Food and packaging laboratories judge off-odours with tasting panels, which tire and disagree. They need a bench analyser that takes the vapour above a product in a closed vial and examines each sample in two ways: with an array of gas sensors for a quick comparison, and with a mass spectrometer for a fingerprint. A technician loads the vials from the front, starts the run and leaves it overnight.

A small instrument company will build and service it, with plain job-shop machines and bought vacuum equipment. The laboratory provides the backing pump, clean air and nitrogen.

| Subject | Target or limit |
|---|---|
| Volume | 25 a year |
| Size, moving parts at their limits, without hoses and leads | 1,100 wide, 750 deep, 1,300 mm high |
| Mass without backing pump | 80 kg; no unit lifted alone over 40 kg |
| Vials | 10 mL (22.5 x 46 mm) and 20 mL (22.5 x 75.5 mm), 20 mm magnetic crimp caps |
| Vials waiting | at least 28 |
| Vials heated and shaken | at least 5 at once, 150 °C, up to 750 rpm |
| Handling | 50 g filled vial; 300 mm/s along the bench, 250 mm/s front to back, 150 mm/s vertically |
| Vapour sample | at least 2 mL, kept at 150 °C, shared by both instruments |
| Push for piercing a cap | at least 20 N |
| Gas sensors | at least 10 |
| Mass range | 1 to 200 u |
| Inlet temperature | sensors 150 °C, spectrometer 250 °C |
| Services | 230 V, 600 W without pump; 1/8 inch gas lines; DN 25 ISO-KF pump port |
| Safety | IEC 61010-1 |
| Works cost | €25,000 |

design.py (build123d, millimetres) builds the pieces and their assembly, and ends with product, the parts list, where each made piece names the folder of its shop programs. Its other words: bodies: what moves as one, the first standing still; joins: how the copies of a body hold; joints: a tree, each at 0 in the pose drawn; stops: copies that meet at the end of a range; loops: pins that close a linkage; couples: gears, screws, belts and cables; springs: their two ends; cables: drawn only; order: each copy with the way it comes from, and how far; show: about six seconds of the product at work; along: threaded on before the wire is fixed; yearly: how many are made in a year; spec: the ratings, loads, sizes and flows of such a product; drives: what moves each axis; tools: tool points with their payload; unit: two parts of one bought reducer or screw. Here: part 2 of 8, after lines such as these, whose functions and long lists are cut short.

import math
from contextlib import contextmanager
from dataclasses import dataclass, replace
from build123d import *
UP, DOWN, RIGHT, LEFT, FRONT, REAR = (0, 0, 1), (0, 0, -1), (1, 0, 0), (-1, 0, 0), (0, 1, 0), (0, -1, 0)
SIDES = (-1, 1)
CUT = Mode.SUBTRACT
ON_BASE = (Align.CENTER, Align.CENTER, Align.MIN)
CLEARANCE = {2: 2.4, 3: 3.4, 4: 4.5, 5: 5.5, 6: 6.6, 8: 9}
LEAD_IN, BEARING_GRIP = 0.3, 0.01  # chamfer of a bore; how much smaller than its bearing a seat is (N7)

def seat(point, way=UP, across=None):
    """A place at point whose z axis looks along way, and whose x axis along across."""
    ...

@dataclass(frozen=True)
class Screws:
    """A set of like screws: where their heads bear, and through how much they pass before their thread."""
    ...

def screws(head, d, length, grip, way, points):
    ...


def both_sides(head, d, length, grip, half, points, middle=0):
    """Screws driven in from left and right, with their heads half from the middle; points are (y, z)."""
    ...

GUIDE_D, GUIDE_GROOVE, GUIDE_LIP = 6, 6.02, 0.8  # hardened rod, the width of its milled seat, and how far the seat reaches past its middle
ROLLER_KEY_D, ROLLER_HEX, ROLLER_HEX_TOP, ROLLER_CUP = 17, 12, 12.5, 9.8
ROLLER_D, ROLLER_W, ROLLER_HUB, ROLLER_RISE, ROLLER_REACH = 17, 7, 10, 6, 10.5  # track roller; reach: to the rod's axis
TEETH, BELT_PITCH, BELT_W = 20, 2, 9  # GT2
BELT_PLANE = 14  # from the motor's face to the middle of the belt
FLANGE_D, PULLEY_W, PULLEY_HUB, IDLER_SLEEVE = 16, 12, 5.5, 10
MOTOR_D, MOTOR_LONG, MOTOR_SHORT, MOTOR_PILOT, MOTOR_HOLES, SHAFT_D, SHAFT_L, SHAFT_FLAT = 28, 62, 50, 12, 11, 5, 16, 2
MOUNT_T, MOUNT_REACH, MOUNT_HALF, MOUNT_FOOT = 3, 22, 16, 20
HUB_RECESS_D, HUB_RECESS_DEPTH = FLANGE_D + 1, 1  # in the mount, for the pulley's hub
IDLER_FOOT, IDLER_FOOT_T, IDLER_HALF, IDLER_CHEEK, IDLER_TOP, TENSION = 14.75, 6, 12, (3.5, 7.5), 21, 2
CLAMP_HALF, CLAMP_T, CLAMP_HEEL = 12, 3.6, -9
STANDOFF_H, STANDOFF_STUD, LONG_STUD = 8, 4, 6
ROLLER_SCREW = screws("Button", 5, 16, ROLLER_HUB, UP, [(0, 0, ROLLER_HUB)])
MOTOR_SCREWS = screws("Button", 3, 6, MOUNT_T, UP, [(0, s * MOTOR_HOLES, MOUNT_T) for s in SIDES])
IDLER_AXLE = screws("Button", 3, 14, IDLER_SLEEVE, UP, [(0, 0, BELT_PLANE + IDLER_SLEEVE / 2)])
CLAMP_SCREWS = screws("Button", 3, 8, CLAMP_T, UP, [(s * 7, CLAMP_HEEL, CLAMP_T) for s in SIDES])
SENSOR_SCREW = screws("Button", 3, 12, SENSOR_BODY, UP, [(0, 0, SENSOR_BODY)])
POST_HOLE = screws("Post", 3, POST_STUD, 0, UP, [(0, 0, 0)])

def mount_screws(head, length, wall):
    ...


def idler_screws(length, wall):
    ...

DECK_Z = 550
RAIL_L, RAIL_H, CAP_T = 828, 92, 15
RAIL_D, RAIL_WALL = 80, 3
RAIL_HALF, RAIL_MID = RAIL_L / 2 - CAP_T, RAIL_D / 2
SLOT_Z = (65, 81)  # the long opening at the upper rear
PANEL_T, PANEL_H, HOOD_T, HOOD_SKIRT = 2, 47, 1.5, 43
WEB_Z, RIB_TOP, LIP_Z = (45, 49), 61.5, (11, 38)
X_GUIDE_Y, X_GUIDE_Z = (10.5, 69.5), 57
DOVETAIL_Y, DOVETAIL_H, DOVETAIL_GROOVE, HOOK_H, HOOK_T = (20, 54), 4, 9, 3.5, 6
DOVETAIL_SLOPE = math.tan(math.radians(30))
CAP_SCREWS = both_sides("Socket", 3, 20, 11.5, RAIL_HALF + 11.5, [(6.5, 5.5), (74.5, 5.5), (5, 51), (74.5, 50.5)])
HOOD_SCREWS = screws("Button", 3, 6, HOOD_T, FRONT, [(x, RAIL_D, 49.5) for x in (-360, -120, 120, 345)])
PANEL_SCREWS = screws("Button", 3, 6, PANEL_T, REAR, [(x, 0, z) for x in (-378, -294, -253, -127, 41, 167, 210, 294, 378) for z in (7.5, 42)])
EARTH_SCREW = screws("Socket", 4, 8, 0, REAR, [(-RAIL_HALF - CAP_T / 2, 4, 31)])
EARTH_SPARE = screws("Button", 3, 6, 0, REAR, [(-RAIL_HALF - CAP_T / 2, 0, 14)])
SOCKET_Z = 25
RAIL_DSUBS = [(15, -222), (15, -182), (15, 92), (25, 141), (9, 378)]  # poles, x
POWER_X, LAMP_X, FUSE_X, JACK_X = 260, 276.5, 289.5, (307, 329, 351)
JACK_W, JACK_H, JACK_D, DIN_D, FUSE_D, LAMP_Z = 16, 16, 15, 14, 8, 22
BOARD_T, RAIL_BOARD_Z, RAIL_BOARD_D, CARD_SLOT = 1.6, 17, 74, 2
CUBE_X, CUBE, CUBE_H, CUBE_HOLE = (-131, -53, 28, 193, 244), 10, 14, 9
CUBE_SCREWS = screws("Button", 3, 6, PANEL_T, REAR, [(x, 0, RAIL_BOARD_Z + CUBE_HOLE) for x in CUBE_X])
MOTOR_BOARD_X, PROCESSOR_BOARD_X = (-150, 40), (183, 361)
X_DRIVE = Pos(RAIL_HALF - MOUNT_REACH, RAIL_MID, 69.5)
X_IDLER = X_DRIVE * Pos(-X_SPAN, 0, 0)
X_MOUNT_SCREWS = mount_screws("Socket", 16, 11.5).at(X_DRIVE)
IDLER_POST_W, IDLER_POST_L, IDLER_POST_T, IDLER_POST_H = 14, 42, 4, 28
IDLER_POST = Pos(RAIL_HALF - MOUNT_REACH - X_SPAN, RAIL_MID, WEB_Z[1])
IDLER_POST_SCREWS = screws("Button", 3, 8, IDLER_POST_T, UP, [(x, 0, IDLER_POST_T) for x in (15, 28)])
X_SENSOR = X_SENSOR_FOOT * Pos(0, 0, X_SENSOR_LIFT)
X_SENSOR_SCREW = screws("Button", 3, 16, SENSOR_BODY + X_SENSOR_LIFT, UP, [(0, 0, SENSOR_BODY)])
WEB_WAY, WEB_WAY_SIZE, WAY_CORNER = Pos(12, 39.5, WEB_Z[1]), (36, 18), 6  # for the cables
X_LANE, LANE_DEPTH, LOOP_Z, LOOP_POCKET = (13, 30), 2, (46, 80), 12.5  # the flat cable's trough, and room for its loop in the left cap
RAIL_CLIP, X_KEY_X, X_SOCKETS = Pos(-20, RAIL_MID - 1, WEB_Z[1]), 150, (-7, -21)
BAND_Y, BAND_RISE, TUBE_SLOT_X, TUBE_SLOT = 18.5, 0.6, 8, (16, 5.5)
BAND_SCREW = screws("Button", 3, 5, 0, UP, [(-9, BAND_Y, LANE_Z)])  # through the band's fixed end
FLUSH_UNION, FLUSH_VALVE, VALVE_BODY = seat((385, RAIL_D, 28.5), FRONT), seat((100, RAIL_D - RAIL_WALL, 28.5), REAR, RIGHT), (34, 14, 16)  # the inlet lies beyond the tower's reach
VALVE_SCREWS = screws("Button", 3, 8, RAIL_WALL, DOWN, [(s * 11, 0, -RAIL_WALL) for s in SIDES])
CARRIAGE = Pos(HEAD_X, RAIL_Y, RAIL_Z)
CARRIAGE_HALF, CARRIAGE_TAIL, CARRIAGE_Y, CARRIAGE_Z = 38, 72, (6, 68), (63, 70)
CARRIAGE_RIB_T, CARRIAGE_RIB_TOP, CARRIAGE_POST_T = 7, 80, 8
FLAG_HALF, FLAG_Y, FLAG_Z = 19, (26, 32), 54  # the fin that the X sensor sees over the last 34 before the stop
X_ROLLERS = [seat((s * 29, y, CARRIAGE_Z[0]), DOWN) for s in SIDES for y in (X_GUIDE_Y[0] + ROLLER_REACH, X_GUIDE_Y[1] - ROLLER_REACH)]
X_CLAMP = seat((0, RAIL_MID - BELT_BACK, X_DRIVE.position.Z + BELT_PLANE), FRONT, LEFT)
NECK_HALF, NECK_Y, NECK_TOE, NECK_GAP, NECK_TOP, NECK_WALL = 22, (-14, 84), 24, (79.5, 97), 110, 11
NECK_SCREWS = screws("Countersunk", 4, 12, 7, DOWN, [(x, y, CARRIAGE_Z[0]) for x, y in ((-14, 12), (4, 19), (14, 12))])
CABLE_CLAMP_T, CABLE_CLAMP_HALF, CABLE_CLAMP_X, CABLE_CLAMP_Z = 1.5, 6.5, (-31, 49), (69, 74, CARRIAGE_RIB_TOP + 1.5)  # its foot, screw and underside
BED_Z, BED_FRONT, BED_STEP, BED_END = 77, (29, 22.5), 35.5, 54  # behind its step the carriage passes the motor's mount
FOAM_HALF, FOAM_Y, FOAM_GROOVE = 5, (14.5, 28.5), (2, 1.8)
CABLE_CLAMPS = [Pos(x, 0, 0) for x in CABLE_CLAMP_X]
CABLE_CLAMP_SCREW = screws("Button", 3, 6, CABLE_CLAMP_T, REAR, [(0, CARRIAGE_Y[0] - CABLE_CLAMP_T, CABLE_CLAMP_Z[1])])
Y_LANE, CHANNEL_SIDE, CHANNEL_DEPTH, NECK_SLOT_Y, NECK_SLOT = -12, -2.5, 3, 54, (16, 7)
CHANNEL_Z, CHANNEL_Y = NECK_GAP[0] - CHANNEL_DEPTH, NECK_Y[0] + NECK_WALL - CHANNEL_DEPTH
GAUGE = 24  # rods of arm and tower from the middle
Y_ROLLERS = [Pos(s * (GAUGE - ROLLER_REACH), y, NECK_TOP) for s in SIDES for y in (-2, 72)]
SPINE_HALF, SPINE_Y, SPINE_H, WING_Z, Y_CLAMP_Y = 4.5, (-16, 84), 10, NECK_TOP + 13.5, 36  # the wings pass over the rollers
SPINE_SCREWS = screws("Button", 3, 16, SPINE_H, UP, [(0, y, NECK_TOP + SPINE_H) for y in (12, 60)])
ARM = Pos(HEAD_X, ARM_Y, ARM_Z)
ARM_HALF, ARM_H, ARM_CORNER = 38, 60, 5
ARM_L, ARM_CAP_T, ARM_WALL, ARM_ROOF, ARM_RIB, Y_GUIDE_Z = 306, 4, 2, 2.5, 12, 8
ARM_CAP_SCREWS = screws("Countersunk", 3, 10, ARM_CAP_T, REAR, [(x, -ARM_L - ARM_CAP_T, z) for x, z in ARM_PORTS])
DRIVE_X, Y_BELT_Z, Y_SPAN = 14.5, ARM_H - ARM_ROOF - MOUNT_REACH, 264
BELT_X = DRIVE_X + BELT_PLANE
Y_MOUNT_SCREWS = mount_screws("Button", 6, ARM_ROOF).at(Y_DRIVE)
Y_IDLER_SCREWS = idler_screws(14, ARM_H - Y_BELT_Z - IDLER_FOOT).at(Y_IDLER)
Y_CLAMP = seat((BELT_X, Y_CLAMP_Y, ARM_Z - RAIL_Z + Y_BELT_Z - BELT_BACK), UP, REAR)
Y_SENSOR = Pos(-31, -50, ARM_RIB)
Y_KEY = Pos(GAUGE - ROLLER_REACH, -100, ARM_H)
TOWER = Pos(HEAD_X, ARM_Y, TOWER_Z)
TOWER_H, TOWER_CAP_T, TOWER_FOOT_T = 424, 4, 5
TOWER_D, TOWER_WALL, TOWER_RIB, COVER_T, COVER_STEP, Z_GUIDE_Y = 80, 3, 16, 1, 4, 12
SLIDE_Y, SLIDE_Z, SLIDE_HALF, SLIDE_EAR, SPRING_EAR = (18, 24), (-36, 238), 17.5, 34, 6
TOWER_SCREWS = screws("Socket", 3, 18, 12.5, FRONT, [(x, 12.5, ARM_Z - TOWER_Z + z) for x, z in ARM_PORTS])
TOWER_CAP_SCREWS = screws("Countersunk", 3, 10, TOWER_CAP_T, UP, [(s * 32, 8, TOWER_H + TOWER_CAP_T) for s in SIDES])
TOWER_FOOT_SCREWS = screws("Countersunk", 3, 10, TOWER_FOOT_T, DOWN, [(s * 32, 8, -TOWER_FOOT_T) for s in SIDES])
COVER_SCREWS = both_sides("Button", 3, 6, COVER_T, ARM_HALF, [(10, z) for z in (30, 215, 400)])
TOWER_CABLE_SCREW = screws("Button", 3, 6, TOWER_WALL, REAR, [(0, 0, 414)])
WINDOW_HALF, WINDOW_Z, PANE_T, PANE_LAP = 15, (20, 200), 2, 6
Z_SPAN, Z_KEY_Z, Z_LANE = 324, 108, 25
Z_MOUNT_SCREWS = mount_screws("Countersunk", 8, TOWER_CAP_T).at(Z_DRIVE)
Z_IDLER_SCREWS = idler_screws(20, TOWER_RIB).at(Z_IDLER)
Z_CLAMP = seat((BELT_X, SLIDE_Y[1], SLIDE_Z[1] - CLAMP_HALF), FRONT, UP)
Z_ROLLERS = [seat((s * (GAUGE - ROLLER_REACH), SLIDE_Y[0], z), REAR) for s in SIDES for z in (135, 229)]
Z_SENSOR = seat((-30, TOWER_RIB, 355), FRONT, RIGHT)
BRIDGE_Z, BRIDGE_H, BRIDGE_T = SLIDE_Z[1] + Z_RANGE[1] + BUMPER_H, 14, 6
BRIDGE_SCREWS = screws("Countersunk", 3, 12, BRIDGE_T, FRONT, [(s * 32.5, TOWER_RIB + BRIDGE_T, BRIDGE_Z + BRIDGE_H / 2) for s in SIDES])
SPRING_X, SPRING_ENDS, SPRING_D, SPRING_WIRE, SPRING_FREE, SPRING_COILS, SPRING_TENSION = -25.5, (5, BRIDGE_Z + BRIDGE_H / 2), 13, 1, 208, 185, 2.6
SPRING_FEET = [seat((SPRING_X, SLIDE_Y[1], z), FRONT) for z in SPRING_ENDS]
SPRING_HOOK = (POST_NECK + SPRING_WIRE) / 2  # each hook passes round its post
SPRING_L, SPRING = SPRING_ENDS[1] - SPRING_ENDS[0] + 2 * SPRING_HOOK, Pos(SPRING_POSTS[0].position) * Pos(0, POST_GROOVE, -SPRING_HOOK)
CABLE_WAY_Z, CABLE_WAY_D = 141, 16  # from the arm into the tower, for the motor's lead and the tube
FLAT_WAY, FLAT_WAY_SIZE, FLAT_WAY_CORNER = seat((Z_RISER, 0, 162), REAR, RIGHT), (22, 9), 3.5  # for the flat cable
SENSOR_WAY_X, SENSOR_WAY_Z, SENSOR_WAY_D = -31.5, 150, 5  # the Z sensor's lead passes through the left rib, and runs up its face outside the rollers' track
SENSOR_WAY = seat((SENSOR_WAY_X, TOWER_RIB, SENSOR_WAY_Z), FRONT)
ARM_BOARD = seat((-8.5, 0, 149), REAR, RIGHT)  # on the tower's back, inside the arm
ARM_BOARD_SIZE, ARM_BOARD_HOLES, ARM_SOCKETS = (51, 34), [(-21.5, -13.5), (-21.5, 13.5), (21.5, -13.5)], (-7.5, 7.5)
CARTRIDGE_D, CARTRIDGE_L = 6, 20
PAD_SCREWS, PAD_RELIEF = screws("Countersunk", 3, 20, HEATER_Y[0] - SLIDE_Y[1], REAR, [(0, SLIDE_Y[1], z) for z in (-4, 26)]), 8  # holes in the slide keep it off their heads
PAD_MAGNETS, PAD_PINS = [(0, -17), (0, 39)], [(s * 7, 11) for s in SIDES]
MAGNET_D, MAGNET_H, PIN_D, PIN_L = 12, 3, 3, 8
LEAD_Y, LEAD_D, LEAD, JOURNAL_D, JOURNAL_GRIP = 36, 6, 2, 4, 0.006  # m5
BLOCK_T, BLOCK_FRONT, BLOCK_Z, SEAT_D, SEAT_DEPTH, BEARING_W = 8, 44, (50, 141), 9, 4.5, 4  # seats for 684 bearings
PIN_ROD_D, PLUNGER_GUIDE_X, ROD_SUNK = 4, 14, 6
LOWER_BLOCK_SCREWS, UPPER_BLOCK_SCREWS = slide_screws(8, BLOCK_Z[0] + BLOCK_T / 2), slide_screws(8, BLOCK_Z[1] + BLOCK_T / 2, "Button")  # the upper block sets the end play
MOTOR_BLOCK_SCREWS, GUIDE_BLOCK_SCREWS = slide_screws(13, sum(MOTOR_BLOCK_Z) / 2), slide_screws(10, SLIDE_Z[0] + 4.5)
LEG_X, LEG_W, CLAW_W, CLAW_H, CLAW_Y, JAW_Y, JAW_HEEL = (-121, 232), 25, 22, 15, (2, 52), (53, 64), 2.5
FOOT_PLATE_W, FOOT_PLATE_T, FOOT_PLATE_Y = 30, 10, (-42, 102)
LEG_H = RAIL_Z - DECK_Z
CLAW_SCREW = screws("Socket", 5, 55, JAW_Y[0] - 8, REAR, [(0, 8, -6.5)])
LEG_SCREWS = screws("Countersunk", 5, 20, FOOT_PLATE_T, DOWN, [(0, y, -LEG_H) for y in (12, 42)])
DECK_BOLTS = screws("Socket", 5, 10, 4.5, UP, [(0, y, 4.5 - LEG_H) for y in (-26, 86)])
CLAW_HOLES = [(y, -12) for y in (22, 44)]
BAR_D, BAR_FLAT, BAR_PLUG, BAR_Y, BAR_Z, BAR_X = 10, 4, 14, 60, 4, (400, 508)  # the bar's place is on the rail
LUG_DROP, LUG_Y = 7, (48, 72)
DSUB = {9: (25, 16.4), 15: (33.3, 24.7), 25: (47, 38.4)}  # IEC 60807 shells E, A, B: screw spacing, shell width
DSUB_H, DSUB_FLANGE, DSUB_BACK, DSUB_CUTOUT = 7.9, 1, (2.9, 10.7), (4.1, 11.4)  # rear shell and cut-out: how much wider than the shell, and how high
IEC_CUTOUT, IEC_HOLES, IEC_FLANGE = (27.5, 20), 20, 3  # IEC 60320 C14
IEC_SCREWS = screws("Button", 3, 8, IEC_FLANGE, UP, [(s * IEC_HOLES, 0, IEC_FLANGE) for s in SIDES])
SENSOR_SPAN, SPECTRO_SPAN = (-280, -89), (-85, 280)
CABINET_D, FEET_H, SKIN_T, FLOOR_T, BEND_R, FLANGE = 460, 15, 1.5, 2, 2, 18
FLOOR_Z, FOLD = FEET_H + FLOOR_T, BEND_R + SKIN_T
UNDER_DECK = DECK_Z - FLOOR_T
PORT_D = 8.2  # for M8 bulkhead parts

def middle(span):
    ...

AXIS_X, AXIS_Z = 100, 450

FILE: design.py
HOSE_WAY = [(-34, 134, 274), (-51, 75, 274), (-51, 25, 274), (-51, -12, 274), (-52, -55, 268), (-47, -103, 240), (-29, -152, 198), (5, -210, 143), (57, -255, 92), (136, -272, 48), (245, -262, 20),
            (362, -238, 17), (488, -171, 17), (638, -38, 17), (762, 101, 17), (820, 187, 17), (815, 265, 17), (735, 323, 17), (613, 345, 21), (496, 296, 35), (385, 183, 52), (318, 70, 50), (300, -15, 31)]
HOSE_CUFF, WIRE_PITCH = 32, 9

# ---------------------------------------------------------------- inside the cabinets
STAND_HALF, STAND_TOP, STAND_FOOT, STAND_HOLE = 70, 398, 30, 18
SENSOR_STANDS, SPECTRO_STANDS = [Pos(middle(SENSOR_SPAN), y, FLOOR_Z) for y in (70, 370)], [Pos(AXIS_X, y, FLOOR_Z) for y in (28, 250)]
STAND_FOOT_SCREWS = screws("Button", 4, 8, FLOOR_T, DOWN, [(s * 50, STAND_HOLE, -FLOOR_T) for s in SIDES])
STAND_TOP_SCREWS = screws("Button", 5, 10, FLOOR_T, DOWN, [(s * 35, STAND_HOLE, STAND_TOP - FLOOR_Z - FLOOR_T) for s in SIDES])
SHELF_Y, SHELF_HALF, SHELF_Z = (66, 410), 88, STAND_TOP + FLOOR_T
SHELF_WAY, SHELF_WAY_SIZE = Pos(middle(SENSOR_SPAN), 238, SHELF_Z), (130, 20)  # for tubes and cables
SENSOR_PSU, SPECTRO_PSU = seat((-218, 250, FLOOR_Z), UP, FRONT), seat((40, 150, FLOOR_Z), UP, LEFT)
FLOW_CONTROLLERS, AIR_FILTER = [seat((x, y, FLOOR_Z), UP, FRONT) for x, y in ((-130, 290), (235, 130))], seat((-135, 170, FLOOR_Z), UP, FRONT)
UNDER_SCREWS = screws("Button", 4, 8, FLOOR_T, DOWN, [(s * 20, 0, -FLOOR_T) for s in SIDES])
RELAY = Pos(187, 130, FLOOR_Z)
RELAY_SCREWS = screws("Button", 4, 8, 3, UP, [(s * 23.8, 0, 3) for s in SIDES])
EARTH_BARS, EARTH_BAR, EARTH_PITCH = [Pos(x, y, FLOOR_Z) for x, y in ((-215, 135), (220, 240))], (60, 8, 9), 7
EARTH_Y, EARTH_Z = 150, 120


def earth_studs(span, x, floor_x):
    """One on the inner face of each panel; the tag points along x."""
    return {"floor": Pos(floor_x, 48, FLOOR_Z), "rear": seat((x, SKIN_T, EARTH_Z), FRONT, DOWN), "front": seat((x, CABINET_D - SKIN_T, EARTH_Z), REAR, DOWN), "deck": seat((x, CABINET_D - 45, UNDER_DECK), DOWN, FRONT),
            "left": seat((span[0] + SKIN_T, EARTH_Y, EARTH_Z), RIGHT, DOWN), "right": seat((span[1] - SKIN_T, EARTH_Y, EARTH_Z), LEFT, DOWN)}


EARTH_STUDS = {SENSOR_SPAN: earth_studs(SENSOR_SPAN, -190, -215), SPECTRO_SPAN: earth_studs(SPECTRO_SPAN, 215, 200)}
BREAKER = seat((230, CABINET_D, 60), FRONT, UP)
SPECTRO_BOARD, SPECTRO_BOARD_SIZE = Pos(175, 360, FLOOR_Z), (140, 100)
ARRAY_BOARD, ARRAY_BOARD_SIZE = Pos(middle(SENSOR_SPAN), 305, SHELF_Z), (140, 100)
BIG_BOARD_HOLES = [(s * 65, k * 45) for s in SIDES for k in SIDES]

# sensor chambers: two fitted, and holes for a third
CELL_HALF, CELL_L, CELL_H, CELL_BORE_Z, CELL_SPACER = 15, 96, 24, 9, 10
CELLS = [Pos(middle(SENSOR_SPAN) + k * 52, 165, SHELF_Z + CELL_SPACER) for k in (-1, 0, 1)]
CELL_SCREWS = screws("Button", 3, 18, FLOOR_T + CELL_SPACER, DOWN, [(s * 10, s * 28, -FLOOR_T - CELL_SPACER) for s in SIDES])
SENSOR_Y, SENSOR_D, SENSOR_RING, SENSOR_SEAL = [(k - 2.5) * 14 for k in range(6)], 8.2, (8, 1.5), (10.6, 3)  # TO-5 caps; the O-ring, and its recess that squeezes it 20%
SEAL_LEAD, SEAL_LEAD_ANGLE = 1.2, 20  # the recess's lead-in for the ring (ISO 3601-2), its edges rounded by tumbling
CELL_MAT, CELL_MAT_AT = (80, 20, 1.5), seat((CELL_HALF, 0, CELL_H / 2), RIGHT, FRONT)
CELL_BOARD_SIZE, CELL_BOARD_HOLES = (44, 100), [(s * 11, k * 42) for s in SIDES for k in SIDES]
CELL_PORTS = [seat((0, s * CELL_L / 2, CELL_BORE_Z), (0, s, 0)) for s in SIDES]
FITTING_STUD, TEE_L, TEE_BRANCH = 4, 16, (11, 7)

# septum inlets; origin on the septum's seat
INLETS = [Pos(-160, 215, DECK_Z + 22), Pos(198, 222, DECK_Z + 8)]
INLET_THREAD, INLET_HEAD, INLET_BARREL, INLET_L, INLET_BORE, INLET_PORT_Z = 12, 16, 10, 90, 4.2, -17
INLET_FLATS, INLET_KEY = 13, 4  # across the head's flats, and how deep they stand in the block's slot
INLET_PORTS = [seat((-INLET_FLATS / 2, 0, INLET_PORT_Z), LEFT), seat((0, 0, -INLET_L), DOWN, REAR)]
INLET_RELIEF, INLET_SHOULDER, BARREL_RELIEF = (-8, -10), 44, (-71, -73)
SEPTUM_D, SEPTUM_T, SEPTUM_SQUEEZED, NUT_Z, NUT_DIAMETERS, NUT_FLATS, NUT_FLAT_Z, NUT_MOUTH, NUT_WAY = 11, 3, 2.6, (-6, 6), (18, 36), (16, 32), 1, 6, 2
INLET_HOLE, INLET_BLOCK = 22, (48, 30, 34)
INLET_BLOCKS = [inlet * Pos(0, 0, INLET_KEY - INLET_SHOULDER) for inlet in INLETS]
INLET_SPACERS = [UNDER_DECK - heater.position.Z for heater in INLET_BLOCKS]
INLET_BLOCK_SCREWS = [screws("Socket", 3, length, high + FLOOR_T, UP, [(s * 18, 9, high + FLOOR_T) for s in SIDES]) for length, high in zip((25, 40), INLET_SPACERS)]
DISC_SPRING, DISC_FITTED = (10.2, 20, 0.8), 1.05  # DIN 2093 B, 1.35 high when free: 550 N, hot or cold
INLET_HEATER = seat((15, 0, -INLET_BLOCK[2]), DOWN)
INLET_SET_SCREW = seat((INLET_HEATER.position.X + CARTRIDGE_D / 2 + 6, 0, CARTRIDGE_L / 2 - INLET_BLOCK[2]), RIGHT)  # on the cartridge
INLET_CUTOUT = seat((0, -INLET_BLOCK[1] / 2, -20), REAR, RIGHT)
# The spectrometer's inlet hangs in a felt jacket, down to the end of its tee: at 250 C it loses about 25 W.
INLET_FELT, INLET_WELL = 12, 25
INLET_JACKET_DEPTH = INLET_L + TEE_L - INLET_SHOULDER + INLET_KEY

# vacuum chamber
CHAMBER, CHAMBER_WALL, CHAMBER_CORNER, CHAMBER_Y, END_T, END_HALF = 100, 4, 8, (55, 259), 15, 52
CF_D, CF_BORE, CF_CIRCLE, CF_GASKET, CF_RECESS, CF_T = 70, 38, 58.7, (47.5, 39, 2.5), (48.3, 1), 12  # DN 40 CF, with a flat rubber gasket
CHAMBER_ENDS = [seat((AXIS_X, CHAMBER_Y[0] - END_T, AXIS_Z), REAR, RIGHT), seat((AXIS_X, CHAMBER_Y[1] + END_T, AXIS_Z), FRONT, LEFT)]
CF_BOLTS = screws("Socket", 6, 20, CF_T, UP, [(CF_CIRCLE / 2 * math.cos(math.radians(a)), CF_CIRCLE / 2 * math.sin(math.radians(a)), CF_T) for a in range(0, 360, 60)])
# A gusset ties the chamber's front end to the deck, so that the stands carry only its weight.
GUSSET_X, GUSSET_FLANGE, GUSSET_Y, GUSSET_FOOT, GUSSET_SLOT = AXIS_X - END_HALF, 34, (176, 280), 452, 3  # slots take up the cabinet's height
GUSSET_SCREWS = screws("Button", 5, 10, FLOOR_T, LEFT, [(GUSSET_X - FLOOR_T, CHAMBER_Y[1] + END_T / 2, z) for z in (465, 488)])
GUSSET_DECK_SCREWS = screws("Button", 4, 8, FLOOR_T, UP, [(GUSSET_X - 22, y, DECK_Z) for y in (188, 256)])
PUMP_FLANGE_D, PUMP_CIRCLE, PUMP_BORE, PUMP_NECK, PUMP_SPIGOT, PUMP_T, PUMP_DROP = 130, 110, 64, 76, 70, 12, 22  # DN 63 ISO-F
PUMP = Pos(AXIS_X, middle(CHAMBER_Y), AXIS_Z - CHAMBER / 2 - PUMP_DROP)
PUMP_RING, PUMP_GROOVE = (76, 3), (37.6, 41.6, 2.3)
PUMP_BOLTS = screws("Socket", 8, 25, PUMP_T, DOWN, [(s * PUMP_CIRCLE / 2 * math.sqrt(0.5), k * PUMP_CIRCLE / 2 * math.sqrt(0.5), -PUMP_T) for s in SIDES for k in SIDES])

# analyser; origin on the rear flange's seal face, z along the ion path toward the source
ANALYSER = seat((AXIS_X, CHAMBER_Y[0] - END_T, AXIS_Z), FRONT, LEFT)
ROD_D, ROD_Z, FIELD_R = 6.35, (44, 169), 2.77
ROD_R = FIELD_R + ROD_D / 2
SLEEVE_D, SLEEVE_BORE, SLEEVE_Z, SPIGOT_L, SPIGOT_BORE = 32, 30, (1, 180), 12, 23
FEEDTHROUGH_D, FEEDTHROUGH_CIRCLE, CONTACT_D, CONTACT_Z, COAX_D, COAX_END, DETECTOR_Z = 26, 20, 1.2, (-26, 4), 5, 22, 14  # the ion signal takes the coaxial contact in the middle
CONTACT_ANGLES = {"REPELLER": 0, "ROD_A": 36, "SOURCE": 72, "GND": 108, "MULTIPLIER": 180, "RETURN": 252, "FILAMENT": 288, "ROD_B": 324}  # seen from the rear; 2 kV has no neighbour
CONTACTS = {net: (FEEDTHROUGH_CIRCLE / 2 * math.cos(math.radians(a)), FEEDTHROUGH_CIRCLE / 2 * math.sin(math.radians(a))) for net, a in CONTACT_ANGLES.items()}
DETECTOR_SCREW = seat((0, COAX_D / 2 + 4, DETECTOR_Z + 4), FRONT)
ROD_COLLAR_T, ROD_COLLAR_Z, BASE_Z, BASE_T = 12, (60, 141), 172, 8
LENS_T, LENS_GAP, SOURCE_D, SOURCE_CUP, SOURCE_RIM, SOURCE_H, SOURCE_EXIT = 0.5, 2, 27, 14, 3, 18, 4.8
BASE_BORE, SOURCE_BORE, SOURCE_FLOOR = 8, 10, 1.5
SOURCE_Z = BASE_Z + BASE_T + LENS_T + LENS_GAP
# Two alumina tubes stand in the earthed base; they centre lens, source and repeller, and keep them off the screws.
STACK, TUBE_D, TUBE_HOLE, TUBE_SUNK, REPELLER_Z, SMALL_WASHER_T = [Pos(s * 10, 0, 0) for s in SIDES], 3.2, 3.25, 1, SOURCE_H + 1, 0.3
STACK_TOP = REPELLER_Z + LENS_T + LENS_GAP
SOURCE_SCREWS = screws("Socket", 2, 30, LENS_GAP + LENS_T + STACK_TOP + SMALL_WASHER_T, UP, [(0, 0, STACK_TOP + SMALL_WASHER_T)]).at(*STACK)
FILAMENT_SCREW = screws("Socket", 2, 6, 3, UP, [(0, -10.5, SOURCE_RIM + 3)])
SOURCE_PORT_Z = 11
TRANSFER_PORT = Pos(AXIS_X, CHAMBER_Y[0] - END_T + SOURCE_Z + SOURCE_PORT_Z, AXIS_Z + CHAMBER / 2)


def radial(length, grip, radius, angles, z):
    ways = [(math.cos(math.radians(a)), math.sin(math.radians(a)), 0) for a in angles]
    return Screws("Socket", 2, length, grip, tuple(seat((radius * w[0], radius * w[1], z), w) for w in ways))


ROD_SCREWS = radial(6, 12 - ROD_R - ROD_D / 2 + 0.6, 12, range(0, 360, 90), ROD_COLLAR_T / 2)
SLEEVE_SCREWS = radial(4, 1, SLEEVE_D / 2, (45, 225), 0)
SLEEVE_SCREW_Z = (SPIGOT_L / 2, *(z + ROD_COLLAR_T / 2 for z in ROD_COLLAR_Z), BASE_Z + BASE_T / 2)

# RF head; origin on the inner face of its plate, z toward the rear
LONG_STANDOFF, RF_HALF, RF_HIGH, RF_PLATE_T, RF_DEPTH = 20, 55, 45, 6, 66
RF_HEAD = CHAMBER_ENDS[0] * Pos(0, 0, CF_T + LONG_STANDOFF + RF_PLATE_T)
RF_POSTS = [(0, s * CF_CIRCLE / 2) for s in SIDES]
RF_PLATE_SCREWS = screws("Countersunk", 3, 12, RF_PLATE_T, UP, [(x, y, 0) for x, y in RF_POSTS])
RF_BOARD_SIZE, RF_BOARD_HOLES = (96, 76), [(s * 43, k * 33) for s in SIDES for k in SIDES]
RF_COVER_SCREWS = both_sides("Button", 3, 6, SKIN_T, RF_HALF + SKIN_T, [(s * 20, -RF_PLATE_T / 2) for s in SIDES])
SOCKET_L, HEAD_KEY_D, LEAD_HOLE, LINK_AT, LINK_WINDOW = 30, 7.2, 4.2, (22, -29), (26, 13)
FLYING_LEADS = ("MULTIPLIER", "ROD_A", "ROD_B")  # they pass through the analyser board without touching it
RF_BOARD_Z, TRIMMERS = STANDOFF_H + BOARD_T + LONG_STANDOFF, [(20, s * 9) for s in SIDES]


# ================================================================ features; each works on the part being built
def block(xs, ys, zs, mode=Mode.ADD):
    """A box between two x, two y and two z."""
    with Locations(tuple(sum(span) / 2 for span in (xs, ys, zs))):
        Box(*(abs(span[1] - span[0]) for span in (xs, ys, zs)), mode=mode)


def about(half, middle=0):
    return middle - half, middle + half


def outline(plane, corners):
    """A sketch through corners (u, v), or (u, v, radius) where they are rounded."""
    with BuildSketch(plane) as sketch:
        Polygon(*[c[:2] for c in corners], align=None)
        for radius in sorted({c[2] for c in corners if len(c) == 3}):
            fillet([v for v in sketch.vertices() if any(c[2:] == (radius,) and math.dist(c[:2], (v.X, v.Y)) < 1e-6 for c in corners)], radius)
    return sketch.sketch


def prism(axis, span, corners, mode=Mode.ADD):
    """An outline in the other two axes (in the order x, y, z), extruded over span along this one."""
    plane, way = {"x": (Plane.YZ.offset(span[0]), RIGHT), "y": (Plane.XZ.offset(-span[0]), FRONT), "z": (Plane.XY.offset(span[0]), UP)}[axis]
    extrude(outline(plane, corners), amount=span[1] - span[0], dir=way, mode=mode)


def frame(us, vs, radius=0):
    """The corners of a rectangle."""
    return [(u, v, radius) if radius else (u, v) for u, v in ((us[0], vs[0]), (us[1], vs[0]), (us[1], vs[1]), (us[0], vs[1]))]


def mirrored(half):
    """An outline from its right half."""
    return half + [(-c[0], *c[1:]) for c in half[::-1]]


def turned(profile, mode=Mode.ADD):
    """A profile of (radius, z) revolved about z."""
    revolve(outline(Plane.XZ, profile), Axis.Z, mode=mode)


def holes(places, profile):
    """A hole of that (radius, z) profile at each place."""
    with BuildPart(mode=Mode.PRIVATE) as tool:
        turned(profile)
    with Locations(*places):
        add(tool.part, mode=CUT)


def drill(places, d, depth, lead_in=0):
    """Holes from each place down its z axis."""
    mouth = [(d / 2, -lead_in), (d / 2 + lead_in, 0)] if lead_in else [(d / 2, 0)]
    holes(places, [(0, -depth), (d / 2, -depth), *mouth, (0, 0)])


def boss(places, d, height):
    with Locations(*places):
        Cylinder(d / 2, height, align=ON_BASE)


def opening(places, size, depth, radius=1):
    """Openings with round corners, from each place down its z axis; a slot if the radius is half their width."""
    with BuildSketch(*places) as sketch:
        SlotOverall(*size) if 2 * radius == size[1] else RectangleRounded(*size, radius)
    extrude(sketch.sketch, amount=-depth, mode=CUT)


def folded(line, t, r):
    """The section of a sheet whose one face follows line, and whose metal lies left of it; r is the inside radius."""
    ways = [(Vector(b) - Vector(a)).normalized() for a, b in zip(line, line[1:])]
    near, far = [], []
    for p, a, b in zip(line, [ways[0], *ways], [*ways, ways[-1]]):
        mitre = (a + b) * (t / (1 + a.dot(b)))
        turn = a.cross(b).Z
        radii = [(), ()] if abs(turn) < 1e-9 else [(r + t,), (r,)] if turn > 0 else [(r,), (r + t,)]
        near.append((*p, *radii[0]))
        far.append((p[0] - mitre.Y, p[1] + mitre.X, *radii[1]))
    return near + far[::-1]


def dsub_cutout(poles, places, t):
    """IEC 60807-3, for a socket that is put in from the front."""
    opening(places, (DSUB[poles][1] + DSUB_CUTOUT[0], DSUB_CUTOUT[1]), t)
    opening(places, (DSUB[poles][0] + 3.2, 3.2), t, 1.6)


def rod_seat(middle, way):
    """A guide rod's seat, from its floor to its mouth; way is the side to which it opens."""
    return middle - way * GUIDE_D / 2, middle + way * GUIDE_LIP


def coil_spring(d, wire, length, hook, eye):
    with BuildPart() as spring:
        turned(frame((d / 2 - wire, d / 2), (0, length)))
        drill([seat((0, d / 2, z), FRONT) for z in (hook, length - hook)], eye, d)  # the eyes of its hooks
    return spring.part


def iec_cutout(place, t, size=IEC_CUTOUT):
    opening([place], size, t)
    drill(IEC_SCREWS.at(place).behind(t), CLEARANCE[3], t)


def board(size, points, *ways):
    """A bare circuit board about its middle, with its M3 holes; ways are further holes, as (diameter, points)."""
    with BuildPart() as part:
        prism("z", (0, BOARD_T), frame(about(size[0] / 2), about(size[1] / 2), 1))
        for d, spots in ((3.2, points), *ways):
            drill([Pos(x, y, BOARD_T) for x, y in spots], d, BOARD_T)
    return part.part


def standoffs(place, points, stud=STANDOFF_STUD):
    return screws("Standoff", 3, stud, 0, UP, [(x, y, 0) for x, y in points]).at(place)


# ================================================================ rail, legs and claws
def rail_seats():
    return [(about(RAIL_HALF), rod_seat(y, way), about(GUIDE_GROOVE / 2, X_GUIDE_Z)) for y, way in zip(X_GUIDE_Y, (1, -1))]


def make_rail():
    (rear, front), lean, top = DOVETAIL_Y, DOVETAIL_H * DOVETAIL_SLOPE, DOVETAIL_H + RAIL_WALL
    ribs, wall = (X_GUIDE_Y[0] + GUIDE_LIP, X_GUIDE_Y[1] - GUIDE_LIP), RAIL_D - RAIL_WALL
    with BuildPart() as rail:
        prism("x", about(RAIL_HALF), [
            (PANEL_T, 0), (rear - DOVETAIL_GROOVE, 0), (rear - DOVETAIL_GROOVE, DOVETAIL_H), (rear + lean, DOVETAIL_H), (rear, 0),  # the claws' dovetail
            (front, 0), (front - lean, DOVETAIL_H), (front + DOVETAIL_GROOVE, DOVETAIL_H), (front + DOVETAIL_GROOVE, 0), (RAIL_D, 0, 1),
            (RAIL_D, HOOD_SKIRT), (RAIL_D - HOOD_T, HOOD_SKIRT), (RAIL_D - HOOD_T, RIB_TOP), (ribs[1], RIB_TOP), (ribs[1], WEB_Z[1], 1),
            (X_LANE[1], WEB_Z[1]), (X_LANE[1], WEB_Z[1] - LANE_DEPTH), (X_LANE[0], WEB_Z[1] - LANE_DEPTH), (X_LANE[0], WEB_Z[1]),  # the flat cable's trough
            (ribs[0], WEB_Z[1], 1), (ribs[0], RIB_TOP), (RAIL_WALL, RIB_TOP), (RAIL_WALL, SLOT_Z[0]), (0, SLOT_Z[0]), (0, PANEL_H), (PANEL_T, PANEL_H),
            (PANEL_T, LIP_Z[1]), (PANEL_T + RAIL_WALL, LIP_Z[1]), (PANEL_T + RAIL_WALL, WEB_Z[0], 1), (wall - 3, WEB_Z[0], 1), (wall - 3, LIP_Z[1] + 3), (wall, LIP_Z[1]),
            *[(wall - k * (CARD_SLOT + 0.5), RAIL_BOARD_Z + z) for k, z in ((0, 2), (1, 2), (1, 0.2), (0, 0.2), (0, -BOARD_T), (1, -BOARD_T), (1, -3.5), (0, -3.5))],  # the boards' slot
            (wall, LIP_Z[0], 1), (wall - 7, LIP_Z[0], 1), (wall - 7, top), (front - 5, top), (front - 5, RAIL_WALL, 1), (rear + 5, RAIL_WALL, 1), (rear + 5, top),
            (rear - DOVETAIL_GROOVE, top), (rear - DOVETAIL_GROOVE, LIP_Z[0], 1), (PANEL_T, LIP_Z[0])])
        for spans in rail_seats():
            block(*spans, CUT)
        drill([Pos(X_KEY_X, X_GUIDE_Y[1] - ROLLER_REACH, WEB_Z[1])], ROLLER_KEY_D, WEB_Z[1])
        drill([FLUSH_UNION], PORT_D, RAIL_WALL)
        VALVE_SCREWS.at(FLUSH_VALVE).clear()
        web = WEB_Z[1] - WEB_Z[0]
        drill([Pos(X_DRIVE.position.X, RAIL_MID, WEB_Z[1])], MOTOR_D + 2, web)
        opening([WEB_WAY], WEB_WAY_SIZE, web, WAY_CORNER)
        opening([Pos(TUBE_SLOT_X, BAND_Y, WEB_Z[1])], TUBE_SLOT, web, TUBE_SLOT[1] / 2)
        BAND_SCREW.tap(web - LANE_DEPTH)
        IDLER_POST_SCREWS.at(IDLER_POST).tap(web)
        X_SENSOR_SCREW.at(X_SENSOR).tap(web)
        CAP_SCREWS.tap()
        HOOD_SCREWS.tap()
        replace(PANEL_SCREWS, seats=PANEL_SCREWS.seats[::2]).tap()
        replace(PANEL_SCREWS, seats=PANEL_SCREWS.seats[1::2]).tap(RAIL_WALL)
    return rail.part


def make_rail_hood():
    with BuildPart() as hood:
        prism("x", about(RAIL_HALF - 0.2), folded([(RAIL_D, HOOD_SKIRT + 0.3), (RAIL_D, RAIL_H), (0, RAIL_H), (0, SLOT_Z[1])], HOOD_T, HOOD_T))
        HOOD_SCREWS.clear()
    return hood.part


def make_left_rail_cap():
    with BuildPart() as cap:
        prism("x", (-RAIL_HALF - CAP_T, -RAIL_HALF), [(0, 0, 1), (RAIL_D, 0, 1), (RAIL_D, RAIL_H, 3), (0, RAIL_H, 3)])
        CAP_SCREWS.clear(sunk=CAP_T - CAP_SCREWS.grip)
        prism("x", (-RAIL_HALF - LOOP_POCKET, -RAIL_HALF), frame(X_LANE, LOOP_Z, 3.5), CUT)
        drill([s * Pos(0, 0, 4) for s in EARTH_SCREW.seats], 9, 4)
        EARTH_SCREW.tap()
        EARTH_SPARE.tap()
    return cap.part


def make_right_rail_cap():
    with BuildPart() as cap:
        prism("x", (RAIL_HALF, RAIL_HALF + CAP_T), [(0, 0, 1), (LUG_Y[0], 0, 4.5), (LUG_Y[0], -LUG_DROP, 2), (LUG_Y[1], -LUG_DROP, 2), (LUG_Y[1], 0, 4.5), (RAIL_D, 0, 1), (RAIL_D, RAIL_H, 3), (0, RAIL_H, 3)])
        CAP_SCREWS.clear(sunk=CAP_T - CAP_SCREWS.grip)
        X_MOUNT_SCREWS.clear(sunk=CAP_T - X_MOUNT_SCREWS.grip)
        drill([seat((RAIL_HALF + CAP_T, BAR_Y, BAR_Z), RIGHT)], BAR_D, CAP_T, LEAD_IN)  # the keypad's bar
        drill([seat((RAIL_HALF + CAP_T / 2, BAR_Y, -LUG_DROP), DOWN)], 4, LUG_DROP + BAR_Z)  # M4 for its thumb screw
    return cap.part


def make_socket_panel():
    with BuildPart() as panel:
        block(about(RAIL_HALF - 0.3), (0, PANEL_T), (0, PANEL_H - 0.3))
        for poles, x in RAIL_DSUBS:
            dsub_cutout(poles, [seat((x, 0, SOCKET_Z), REAR, RIGHT)], PANEL_T)
        opening([seat((x, 0, SOCKET_Z), REAR, RIGHT) for x in JACK_X], (JACK_W - 2, JACK_H - 2), PANEL_T, 0.5)
        drill([seat((POWER_X, 0, SOCKET_Z), REAR)], DIN_D + 0.6, PANEL_T)
        drill([seat((FUSE_X, 0, LAMP_Z), REAR)], FUSE_D + 0.6, PANEL_T)
        drill([seat((LAMP_X, 0, LAMP_Z), REAR)], 3.6, PANEL_T)
        PANEL_SCREWS.clear()
        CUBE_SCREWS.clear()
    return panel.part


def rail_board(span):
    """Size, holes and place of a board that hangs behind the socket panel."""
    x, y = sum(span) / 2, PANEL_T + 0.5 + RAIL_BOARD_D / 2
    return (span[1] - span[0], RAIL_BOARD_D), [(c - x, PANEL_T + CUBE / 2 - y) for c in CUBE_X if span[0] < c < span[1]], Pos(x, y, RAIL_BOARD_Z - BOARD_T)


def make_motor_board():
    return board(*rail_board(MOTOR_BOARD_X)[:2])


def make_processor_board():
    return board(*rail_board(PROCESSOR_BOARD_X)[:2])


def claw_head(width, height):
    """The fixed jaw that hooks into the rail's rear groove, with the hole for the clamp screw."""
    rear = DOVETAIL_Y[0]
    prism("x", about(width / 2), [(CLAW_Y[0], -height), (CLAW_Y[1], -height), (CLAW_Y[1], 0), (rear, 0), (rear + HOOK_H * DOVETAIL_SLOPE, HOOK_H), (rear - HOOK_T, HOOK_H), (rear - HOOK_T, 0), (CLAW_Y[0], 0)])
    CLAW_SCREW.clear(sunk=6)


def make_leg():
    with BuildPart() as leg:
        claw_head(LEG_W, LEG_H - FOOT_PLATE_T)
        LEG_SCREWS.tap()
    return leg.part


def make_leg_foot():
    with BuildPart() as foot:
        prism("z", (-LEG_H, FOOT_PLATE_T - LEG_H), frame(about(FOOT_PLATE_W / 2), FOOT_PLATE_Y, 2))
        LEG_SCREWS.clear()
        DECK_BOLTS.clear(sunk=FOOT_PLATE_T - DECK_BOLTS.grip)
    return foot.part


def make_claw():
    with BuildPart() as claw:
        claw_head(CLAW_W, CLAW_H)
        drill([seat((CLAW_W / 2, y, z), RIGHT) for y, z in CLAW_HOLES], 3, CLAW_W)  # M3 through, for either side of the oven
    return claw.part


def make_claw_jaw():
    front = DOVETAIL_Y[1]
    with BuildPart() as jaw:
        prism("x", about(CLAW_W / 2), [(JAW_Y[0], -CLAW_H), (JAW_Y[1], -CLAW_H), (JAW_Y[1], 0), (front + HOOK_T, 0), (front + HOOK_T, HOOK_H), (front - HOOK_H * DOVETAIL_SLOPE, HOOK_H), (front, 0), (JAW_Y[0], 0)])
        block(about(CLAW_W / 2), (CLAW_Y[1], JAW_Y[0]), (-CLAW_H, JAW_HEEL - CLAW_H))  # it rocks on this heel, and the screw only pulls
        CLAW_SCREW.tap(JAW_Y[1] - JAW_Y[0])
    return jaw.part


# ================================================================ X carriage and the drives' mounts
def make_motor_mount():
    with BuildPart() as mount:
        prism("y", about(MOUNT_HALF), folded([(MOUNT_REACH, -MOUNT_FOOT), (MOUNT_REACH, MOUNT_T), (-MOTOR_D / 2, MOUNT_T)], MOUNT_T, MOUNT_T))
        drill([Pos(0, 0, MOUNT_T)], MOTOR_PILOT + 0.3, MOUNT_T)
        drill([Pos(0, 0, MOUNT_T)], HUB_RECESS_D, HUB_RECESS_DEPTH)
        MOTOR_SCREWS.clear()
        mount_screws("Button", 6, 0).tap(MOUNT_T)
    return mount.part


def make_idler_post():
    half, sleeve = IDLER_POST_W / 2, X_IDLER.position.Z + BELT_PLANE - IDLER_SLEEVE / 2 - WEB_Z[1]
    with BuildPart() as post:
        prism("z", (0, IDLER_POST_T), frame((-half, IDLER_POST_L - half), about(half), 1))
        prism("z", (0, IDLER_POST_H), frame(about(half), about(half), 1))
        boss([Pos()], 5.5, sleeve)
        opening(IDLER_POST_SCREWS.seats, (3.4 + 2 * TENSION, 3.4), IDLER_POST_T, 1.7)  # slots, to tension the belt
        IDLER_AXLE.at(IDLER_POST.inverse() * X_IDLER).tap()
    return post.part


def make_idler_block():
    with BuildPart() as idler:
        prism("z", IDLER_CHEEK, [(-FLANGE_D / 2, -IDLER_HALF, 3), (IDLER_FOOT, -IDLER_HALF), (IDLER_FOOT, IDLER_HALF), (-FLANGE_D / 2, IDLER_HALF, 3)])
        block((IDLER_FOOT - IDLER_FOOT_T, IDLER_FOOT), about(IDLER_HALF), (IDLER_CHEEK[0], IDLER_TOP))
        boss([Pos(0, 0, IDLER_CHEEK[0])], 5.4, BELT_PLANE - IDLER_SLEEVE / 2 - IDLER_CHEEK[0])
        IDLER_AXLE.tap(BELT_PLANE - IDLER_SLEEVE / 2 - IDLER_CHEEK[0])
        idler_screws(6, 0).tap(IDLER_FOOT_T)
    return idler.part


def make_carriage():
    (rear, front), rib, notch = CARRIAGE_Y, CARRIAGE_Y[0] + CARRIAGE_RIB_T, about(IDLER_POST_W / 2 + 1.5, RAIL_MID)
    tail = [(CARRIAGE_TAIL, rear), (CARRIAGE_TAIL, rib), (BED_END, rib, 5.5), (BED_END, BED_FRONT[1]), (BED_STEP, BED_FRONT[1], 5.5)]
    with BuildPart() as carriage:
        prism("z", CARRIAGE_Z, [(-CARRIAGE_HALF, rear), *tail, (BED_STEP, front, 3), (-CARRIAGE_HALF, front, 3),
                                (-CARRIAGE_HALF, notch[1]), (-20, notch[1], 5.5), (-20, notch[0], 5.5), (-CARRIAGE_HALF, notch[0])])  # the notch passes the idler post
        for span in ((-CARRIAGE_HALF, -NECK_HALF - 0.1), (NECK_HALF + 0.1, CARRIAGE_TAIL)):  # ribs, which locate the neck and meet the stops
            block(span, (rear, rib), (CARRIAGE_Z[1], CARRIAGE_RIB_TOP))
        block((-CARRIAGE_HALF, -NECK_HALF - 0.1), (rib, BED_FRONT[0]), (CARRIAGE_Z[1], BED_Z))  # the flat cables' bed
        prism("z", (CARRIAGE_Z[1], BED_Z), [(NECK_HALF + 0.1, rear), *tail, (BED_STEP, BED_FRONT[0]), (NECK_HALF + 0.1, BED_FRONT[0])])  # the band's
        block(about(FLAG_HALF), FLAG_Y, (FLAG_Z, CARRIAGE_Z[0]))
        belt = X_CLAMP.position
        block(about(CLAMP_HALF), (belt.Y - CARRIAGE_POST_T, belt.Y), (CARRIAGE_Z[1], belt.Z + BELT_W / 2))
        ROLLER_SCREW.at(*X_ROLLERS).tap()
        NECK_SCREWS.clear()
        CLAMP_SCREWS.at(X_CLAMP).tap(CARRIAGE_POST_T)
        CABLE_CLAMP_SCREW.at(*CABLE_CLAMPS).tap()
    return carriage.part

def make_neck():
    (rear, front), inner = NECK_Y, NECK_Y[0] + NECK_WALL
    with BuildPart() as neck:
        prism("x", about(NECK_HALF), [(rear, CARRIAGE_Z[1], 8), (NECK_TOE, CARRIAGE_Z[1]), (NECK_TOE, NECK_GAP[0]), (inner, NECK_GAP[0], 5.5), (inner, NECK_GAP[1], 5.5),
                                      (front, NECK_GAP[1], 2), (front, NECK_TOP), (rear, NECK_TOP, 3)])
        prism("x", (-NECK_HALF, CHANNEL_SIDE), [(NECK_TOE, CHANNEL_Z), (NECK_TOE, NECK_GAP[1]), (CHANNEL_Y, NECK_GAP[1], 5.5), (CHANNEL_Y, CHANNEL_Z, 5.5)], CUT)  # the cables' channel
        opening([Pos(Y_LANE, NECK_SLOT_Y, NECK_TOP)], NECK_SLOT, NECK_TOP - NECK_GAP[1], NECK_SLOT[1] / 2)
        NECK_SCREWS.tap(NECK_GAP[0] - CARRIAGE_Z[1])
        ROLLER_SCREW.at(*Y_ROLLERS).tap()
        SPINE_SCREWS.tap()
    return neck.part


def make_belt_post():
    top, reach = Y_CLAMP.position.Z, GAUGE - GUIDE_D / 2 - 2
    with BuildPart() as post:
        block(about(SPINE_HALF), SPINE_Y, (NECK_TOP, NECK_TOP + SPINE_H))  # its ends meet the Y stops
        block(about(SPINE_HALF), about(CLAMP_HALF, Y_CLAMP_Y), (NECK_TOP, WING_Z))
        block((-reach, BELT_X + BELT_W / 2), about(CLAMP_HALF, Y_CLAMP_Y), (WING_Z, top))  # one wing takes the belt, and the Y sensor sees the other
        SPINE_SCREWS.clear()
        CLAMP_SCREWS.at(Y_CLAMP).tap()
    return post.part


def make_cable_clamp():
    foot, _, under = CABLE_CLAMP_Z
    with BuildPart() as clamp:
        prism("x", about(CABLE_CLAMP_HALF), folded([(CARRIAGE_Y[0], foot), (CARRIAGE_Y[0], under), (FOAM_Y[1], under)], CABLE_CLAMP_T, CABLE_CLAMP_T))
        CABLE_CLAMP_SCREW.clear()
    return clamp.part


# ================================================================ arm and tower
def arm_seats():
    return [(rod_seat(s * GAUGE, -s), (-ARM_L, 0), about(GUIDE_GROOVE / 2, Y_GUIDE_Z)) for s in SIDES]


def make_arm():
    lip, wall, pad = GAUGE - GUIDE_LIP, ARM_HALF - ARM_WALL, Y_BELT_Z + IDLER_FOOT
    with BuildPart() as arm:
        prism("y", (-ARM_L, 0), mirrored([(ARM_HALF, ARM_H, ARM_CORNER), (ARM_HALF, 0, ARM_CORNER), (lip, 0), (lip, ARM_RIB), (wall, ARM_RIB), (wall, pad), (GAUGE + 3, pad), (GAUGE + 3, ARM_H - ARM_ROOF, 1)]))
        for spans in arm_seats():
            block(*spans, CUT)
        ARM_CAP_SCREWS.tap()
        TOWER_SCREWS.at(ARM.inverse() * TOWER).tap()
        Y_MOUNT_SCREWS.clear()
        opening([seat(s.position, UP, FRONT) for s in Y_IDLER_SCREWS.seats], (3.4 + 2 * TENSION, 3.4), Y_IDLER_SCREWS.grip, 1.7)  # slots, to tension the belt
        SENSOR_SCREW.at(Y_SENSOR).tap(ARM_RIB)
        drill([Y_SENSOR * Pos(0, 0, ARM_H - ARM_RIB)], 6.5, ARM_H - pad)  # the key reaches the sensor's screw
        drill([Pos(s.position.X, s.position.Y, ARM_H) for s in SPINE_SCREWS.at(ARM.inverse() * CARRIAGE).seats], 7, ARM_ROOF)  # the key reaches the belt post's screws
        drill([Y_KEY], ROLLER_KEY_D, ARM_ROOF)
    return arm.part


def make_arm_cap():
    with BuildPart() as cap:
        prism("y", (-ARM_L - ARM_CAP_T, -ARM_L), frame(about(ARM_HALF), (0, ARM_H), ARM_CORNER))
        ARM_CAP_SCREWS.clear()
    return cap.part


def tower_seats():
    return [(rod_seat(s * GAUGE, -s), about(GUIDE_GROOVE / 2, Z_GUIDE_Y), (0, TOWER_H)) for s in SIDES]


def make_tower():
    lip, side = GAUGE - GUIDE_LIP, ARM_HALF - COVER_T
    with BuildPart() as tower:
        prism("z", (0, TOWER_H), mirrored([(ARM_HALF, 0, 1.5), (ARM_HALF, COVER_STEP), (side, COVER_STEP), (side, TOWER_RIB), (lip, TOWER_RIB), (lip, TOWER_WALL, 1)]))
        for spans in tower_seats():
            block(*spans, CUT)
        drill([seat((GAUGE - ROLLER_REACH, 0, Z_KEY_Z), REAR)], ROLLER_KEY_D, TOWER_WALL)
        TOWER_SCREWS.clear(sunk=TOWER_RIB - TOWER_SCREWS.grip)
        opening([seat(s.position, REAR, UP) for s in Z_IDLER_SCREWS.seats], (3.4 + 2 * TENSION, 3.4), TOWER_RIB, 1.7)  # slots, to tension the belt
        drill([seat((0, 0, CABLE_WAY_Z), REAR)], CABLE_WAY_D, TOWER_WALL)
        opening([FLAT_WAY], FLAT_WAY_SIZE, TOWER_WALL, FLAT_WAY_CORNER)
        drill([SENSOR_WAY], SENSOR_WAY_D, TOWER_RIB, 2 * LEAD_IN)
        for blind in (TOWER_CAP_SCREWS, TOWER_FOOT_SCREWS, COVER_SCREWS, BRIDGE_SCREWS, SENSOR_SCREW.at(Z_SENSOR)):
            blind.tap()
        TOWER_CABLE_SCREW.clear()
        standoffs(ARM_BOARD, ARM_BOARD_HOLES).tap()
    return tower.part


def make_tower_cap():
    with BuildPart() as cap:
        prism("z", (TOWER_H, TOWER_H + TOWER_CAP_T), frame(about(ARM_HALF), (0, TOWER_D), 2))
        TOWER_CAP_SCREWS.clear()
        Z_MOUNT_SCREWS.clear()
    return cap.part


def make_tower_foot():
    with BuildPart() as foot:
        prism("z", (-TOWER_FOOT_T, 0), frame(about(ARM_HALF), (0, TOWER_RIB), 2))
        TOWER_FOOT_SCREWS.clear()
    return foot.part


def make_tower_cover():
    with BuildPart() as cover:
        prism("z", (0, TOWER_H - 0.3), folded([(ARM_HALF, COVER_STEP + 0.3), (ARM_HALF, TOWER_D), (-ARM_HALF, TOWER_D), (-ARM_HALF, COVER_STEP + 0.3)], COVER_T, COVER_T))
        prism("y", (TOWER_D - COVER_T, TOWER_D), frame(about(WINDOW_HALF), WINDOW_Z, 4), CUT)
        COVER_SCREWS.clear()
    return cover.part


def make_tower_window():
    with BuildPart() as pane:
        prism("y", (TOWER_D - COVER_T - PANE_T, TOWER_D - COVER_T), frame(about(WINDOW_HALF + PANE_LAP), (WINDOW_Z[0] - PANE_LAP, WINDOW_Z[1] + PANE_LAP), 4))
    return pane.part


def make_tower_bridge():
    half, low = ARM_HALF - 1.5, TOWER_RIB + BRIDGE_T
    with BuildPart() as bridge:
        prism("z", (BRIDGE_Z, BRIDGE_Z + BRIDGE_H), [(half, TOWER_RIB), (half, low), (SLIDE_HALF, low), (SLIDE_HALF, SLIDE_Y[1]), (SPRING_X - 3, SLIDE_Y[1]), (SPRING_X - 3, low), (-half, low), (-half, TOWER_RIB)])
        BRIDGE_SCREWS.clear()
        POST_HOLE.at(SPRING_FEET[1]).tap(SLIDE_Y[1] - TOWER_RIB)
    return bridge.part


def make_balance_spring():
    return coil_spring(SPRING_D, SPRING_WIRE, SPRING_L, SPRING_HOOK, 7)


# ================================================================ Z slide, plunger drive and needle guide
def make_slide():
    (low, high), t, ear = SLIDE_Z, SLIDE_Y[1] - SLIDE_Y[0], about(SPRING_EAR, SPRING_ENDS[0])
    with BuildPart() as slide:
        prism("y", SLIDE_Y, [(-SLIDE_HALF, low), (SLIDE_HALF, low), (SLIDE_HALF, high - 2 * CLAMP_HALF, 3.5), (SLIDE_EAR, high - 2 * CLAMP_HALF), (SLIDE_EAR, high), (-SLIDE_HALF, high),
                             (-SLIDE_HALF, ear[1], 3.5), (SPRING_X - 5, ear[1], 3), (SPRING_X - 5, ear[0], 3), (-SLIDE_HALF, ear[0], 3.5)])
        for tapped in (ROLLER_SCREW.at(*Z_ROLLERS), CLAMP_SCREWS.at(Z_CLAMP), POST_HOLE.at(SPRING_FEET[0])):
            tapped.tap(t)
        for fixing in (LOWER_BLOCK_SCREWS, UPPER_BLOCK_SCREWS, MOTOR_BLOCK_SCREWS, GUIDE_BLOCK_SCREWS):
            fixing.clear()
        drill([seat((x, SLIDE_Y[1], z), FRONT) for x, z in PAD_MAGNETS], MAGNET_D + 0.1, MAGNET_H)
        drill([seat((x, SLIDE_Y[1], z), FRONT) for x, z in PAD_PINS], PIN_D - 0.02, t)
        drill([seat(s.position, FRONT) for s in PAD_SCREWS.seats], PAD_RELIEF, t)
    return slide.part


def bearing_block(z, face, way, fixing):
    """A block with a seat for a bearing of the lead screw, and the sockets of the plunger's two guide rods."""
    prism("z", (z, z + BLOCK_T), [(-SLIDE_HALF, SLIDE_Y[1]), (SLIDE_HALF, SLIDE_Y[1]), (SLIDE_HALF, BLOCK_FRONT, 2), (-SLIDE_HALF, BLOCK_FRONT, 2)])
    drill([seat((0, LEAD_Y, face), way)], SEAT_D - BEARING_GRIP, SEAT_DEPTH, LEAD_IN)
    drill([seat((0, LEAD_Y, face), way)], 7.5, BLOCK_T)
    drill([seat((s * PLUNGER_GUIDE_X, LEAD_Y, face), way) for s in SIDES], PIN_ROD_D + 0.05, ROD_SUNK, LEAD_IN)
    fixing.tap()


def make_bearing_block():
    with BuildPart() as part:
        bearing_block(BLOCK_Z[0], BLOCK_Z[0] + BLOCK_T, UP, LOWER_BLOCK_SCREWS)
    return part.part
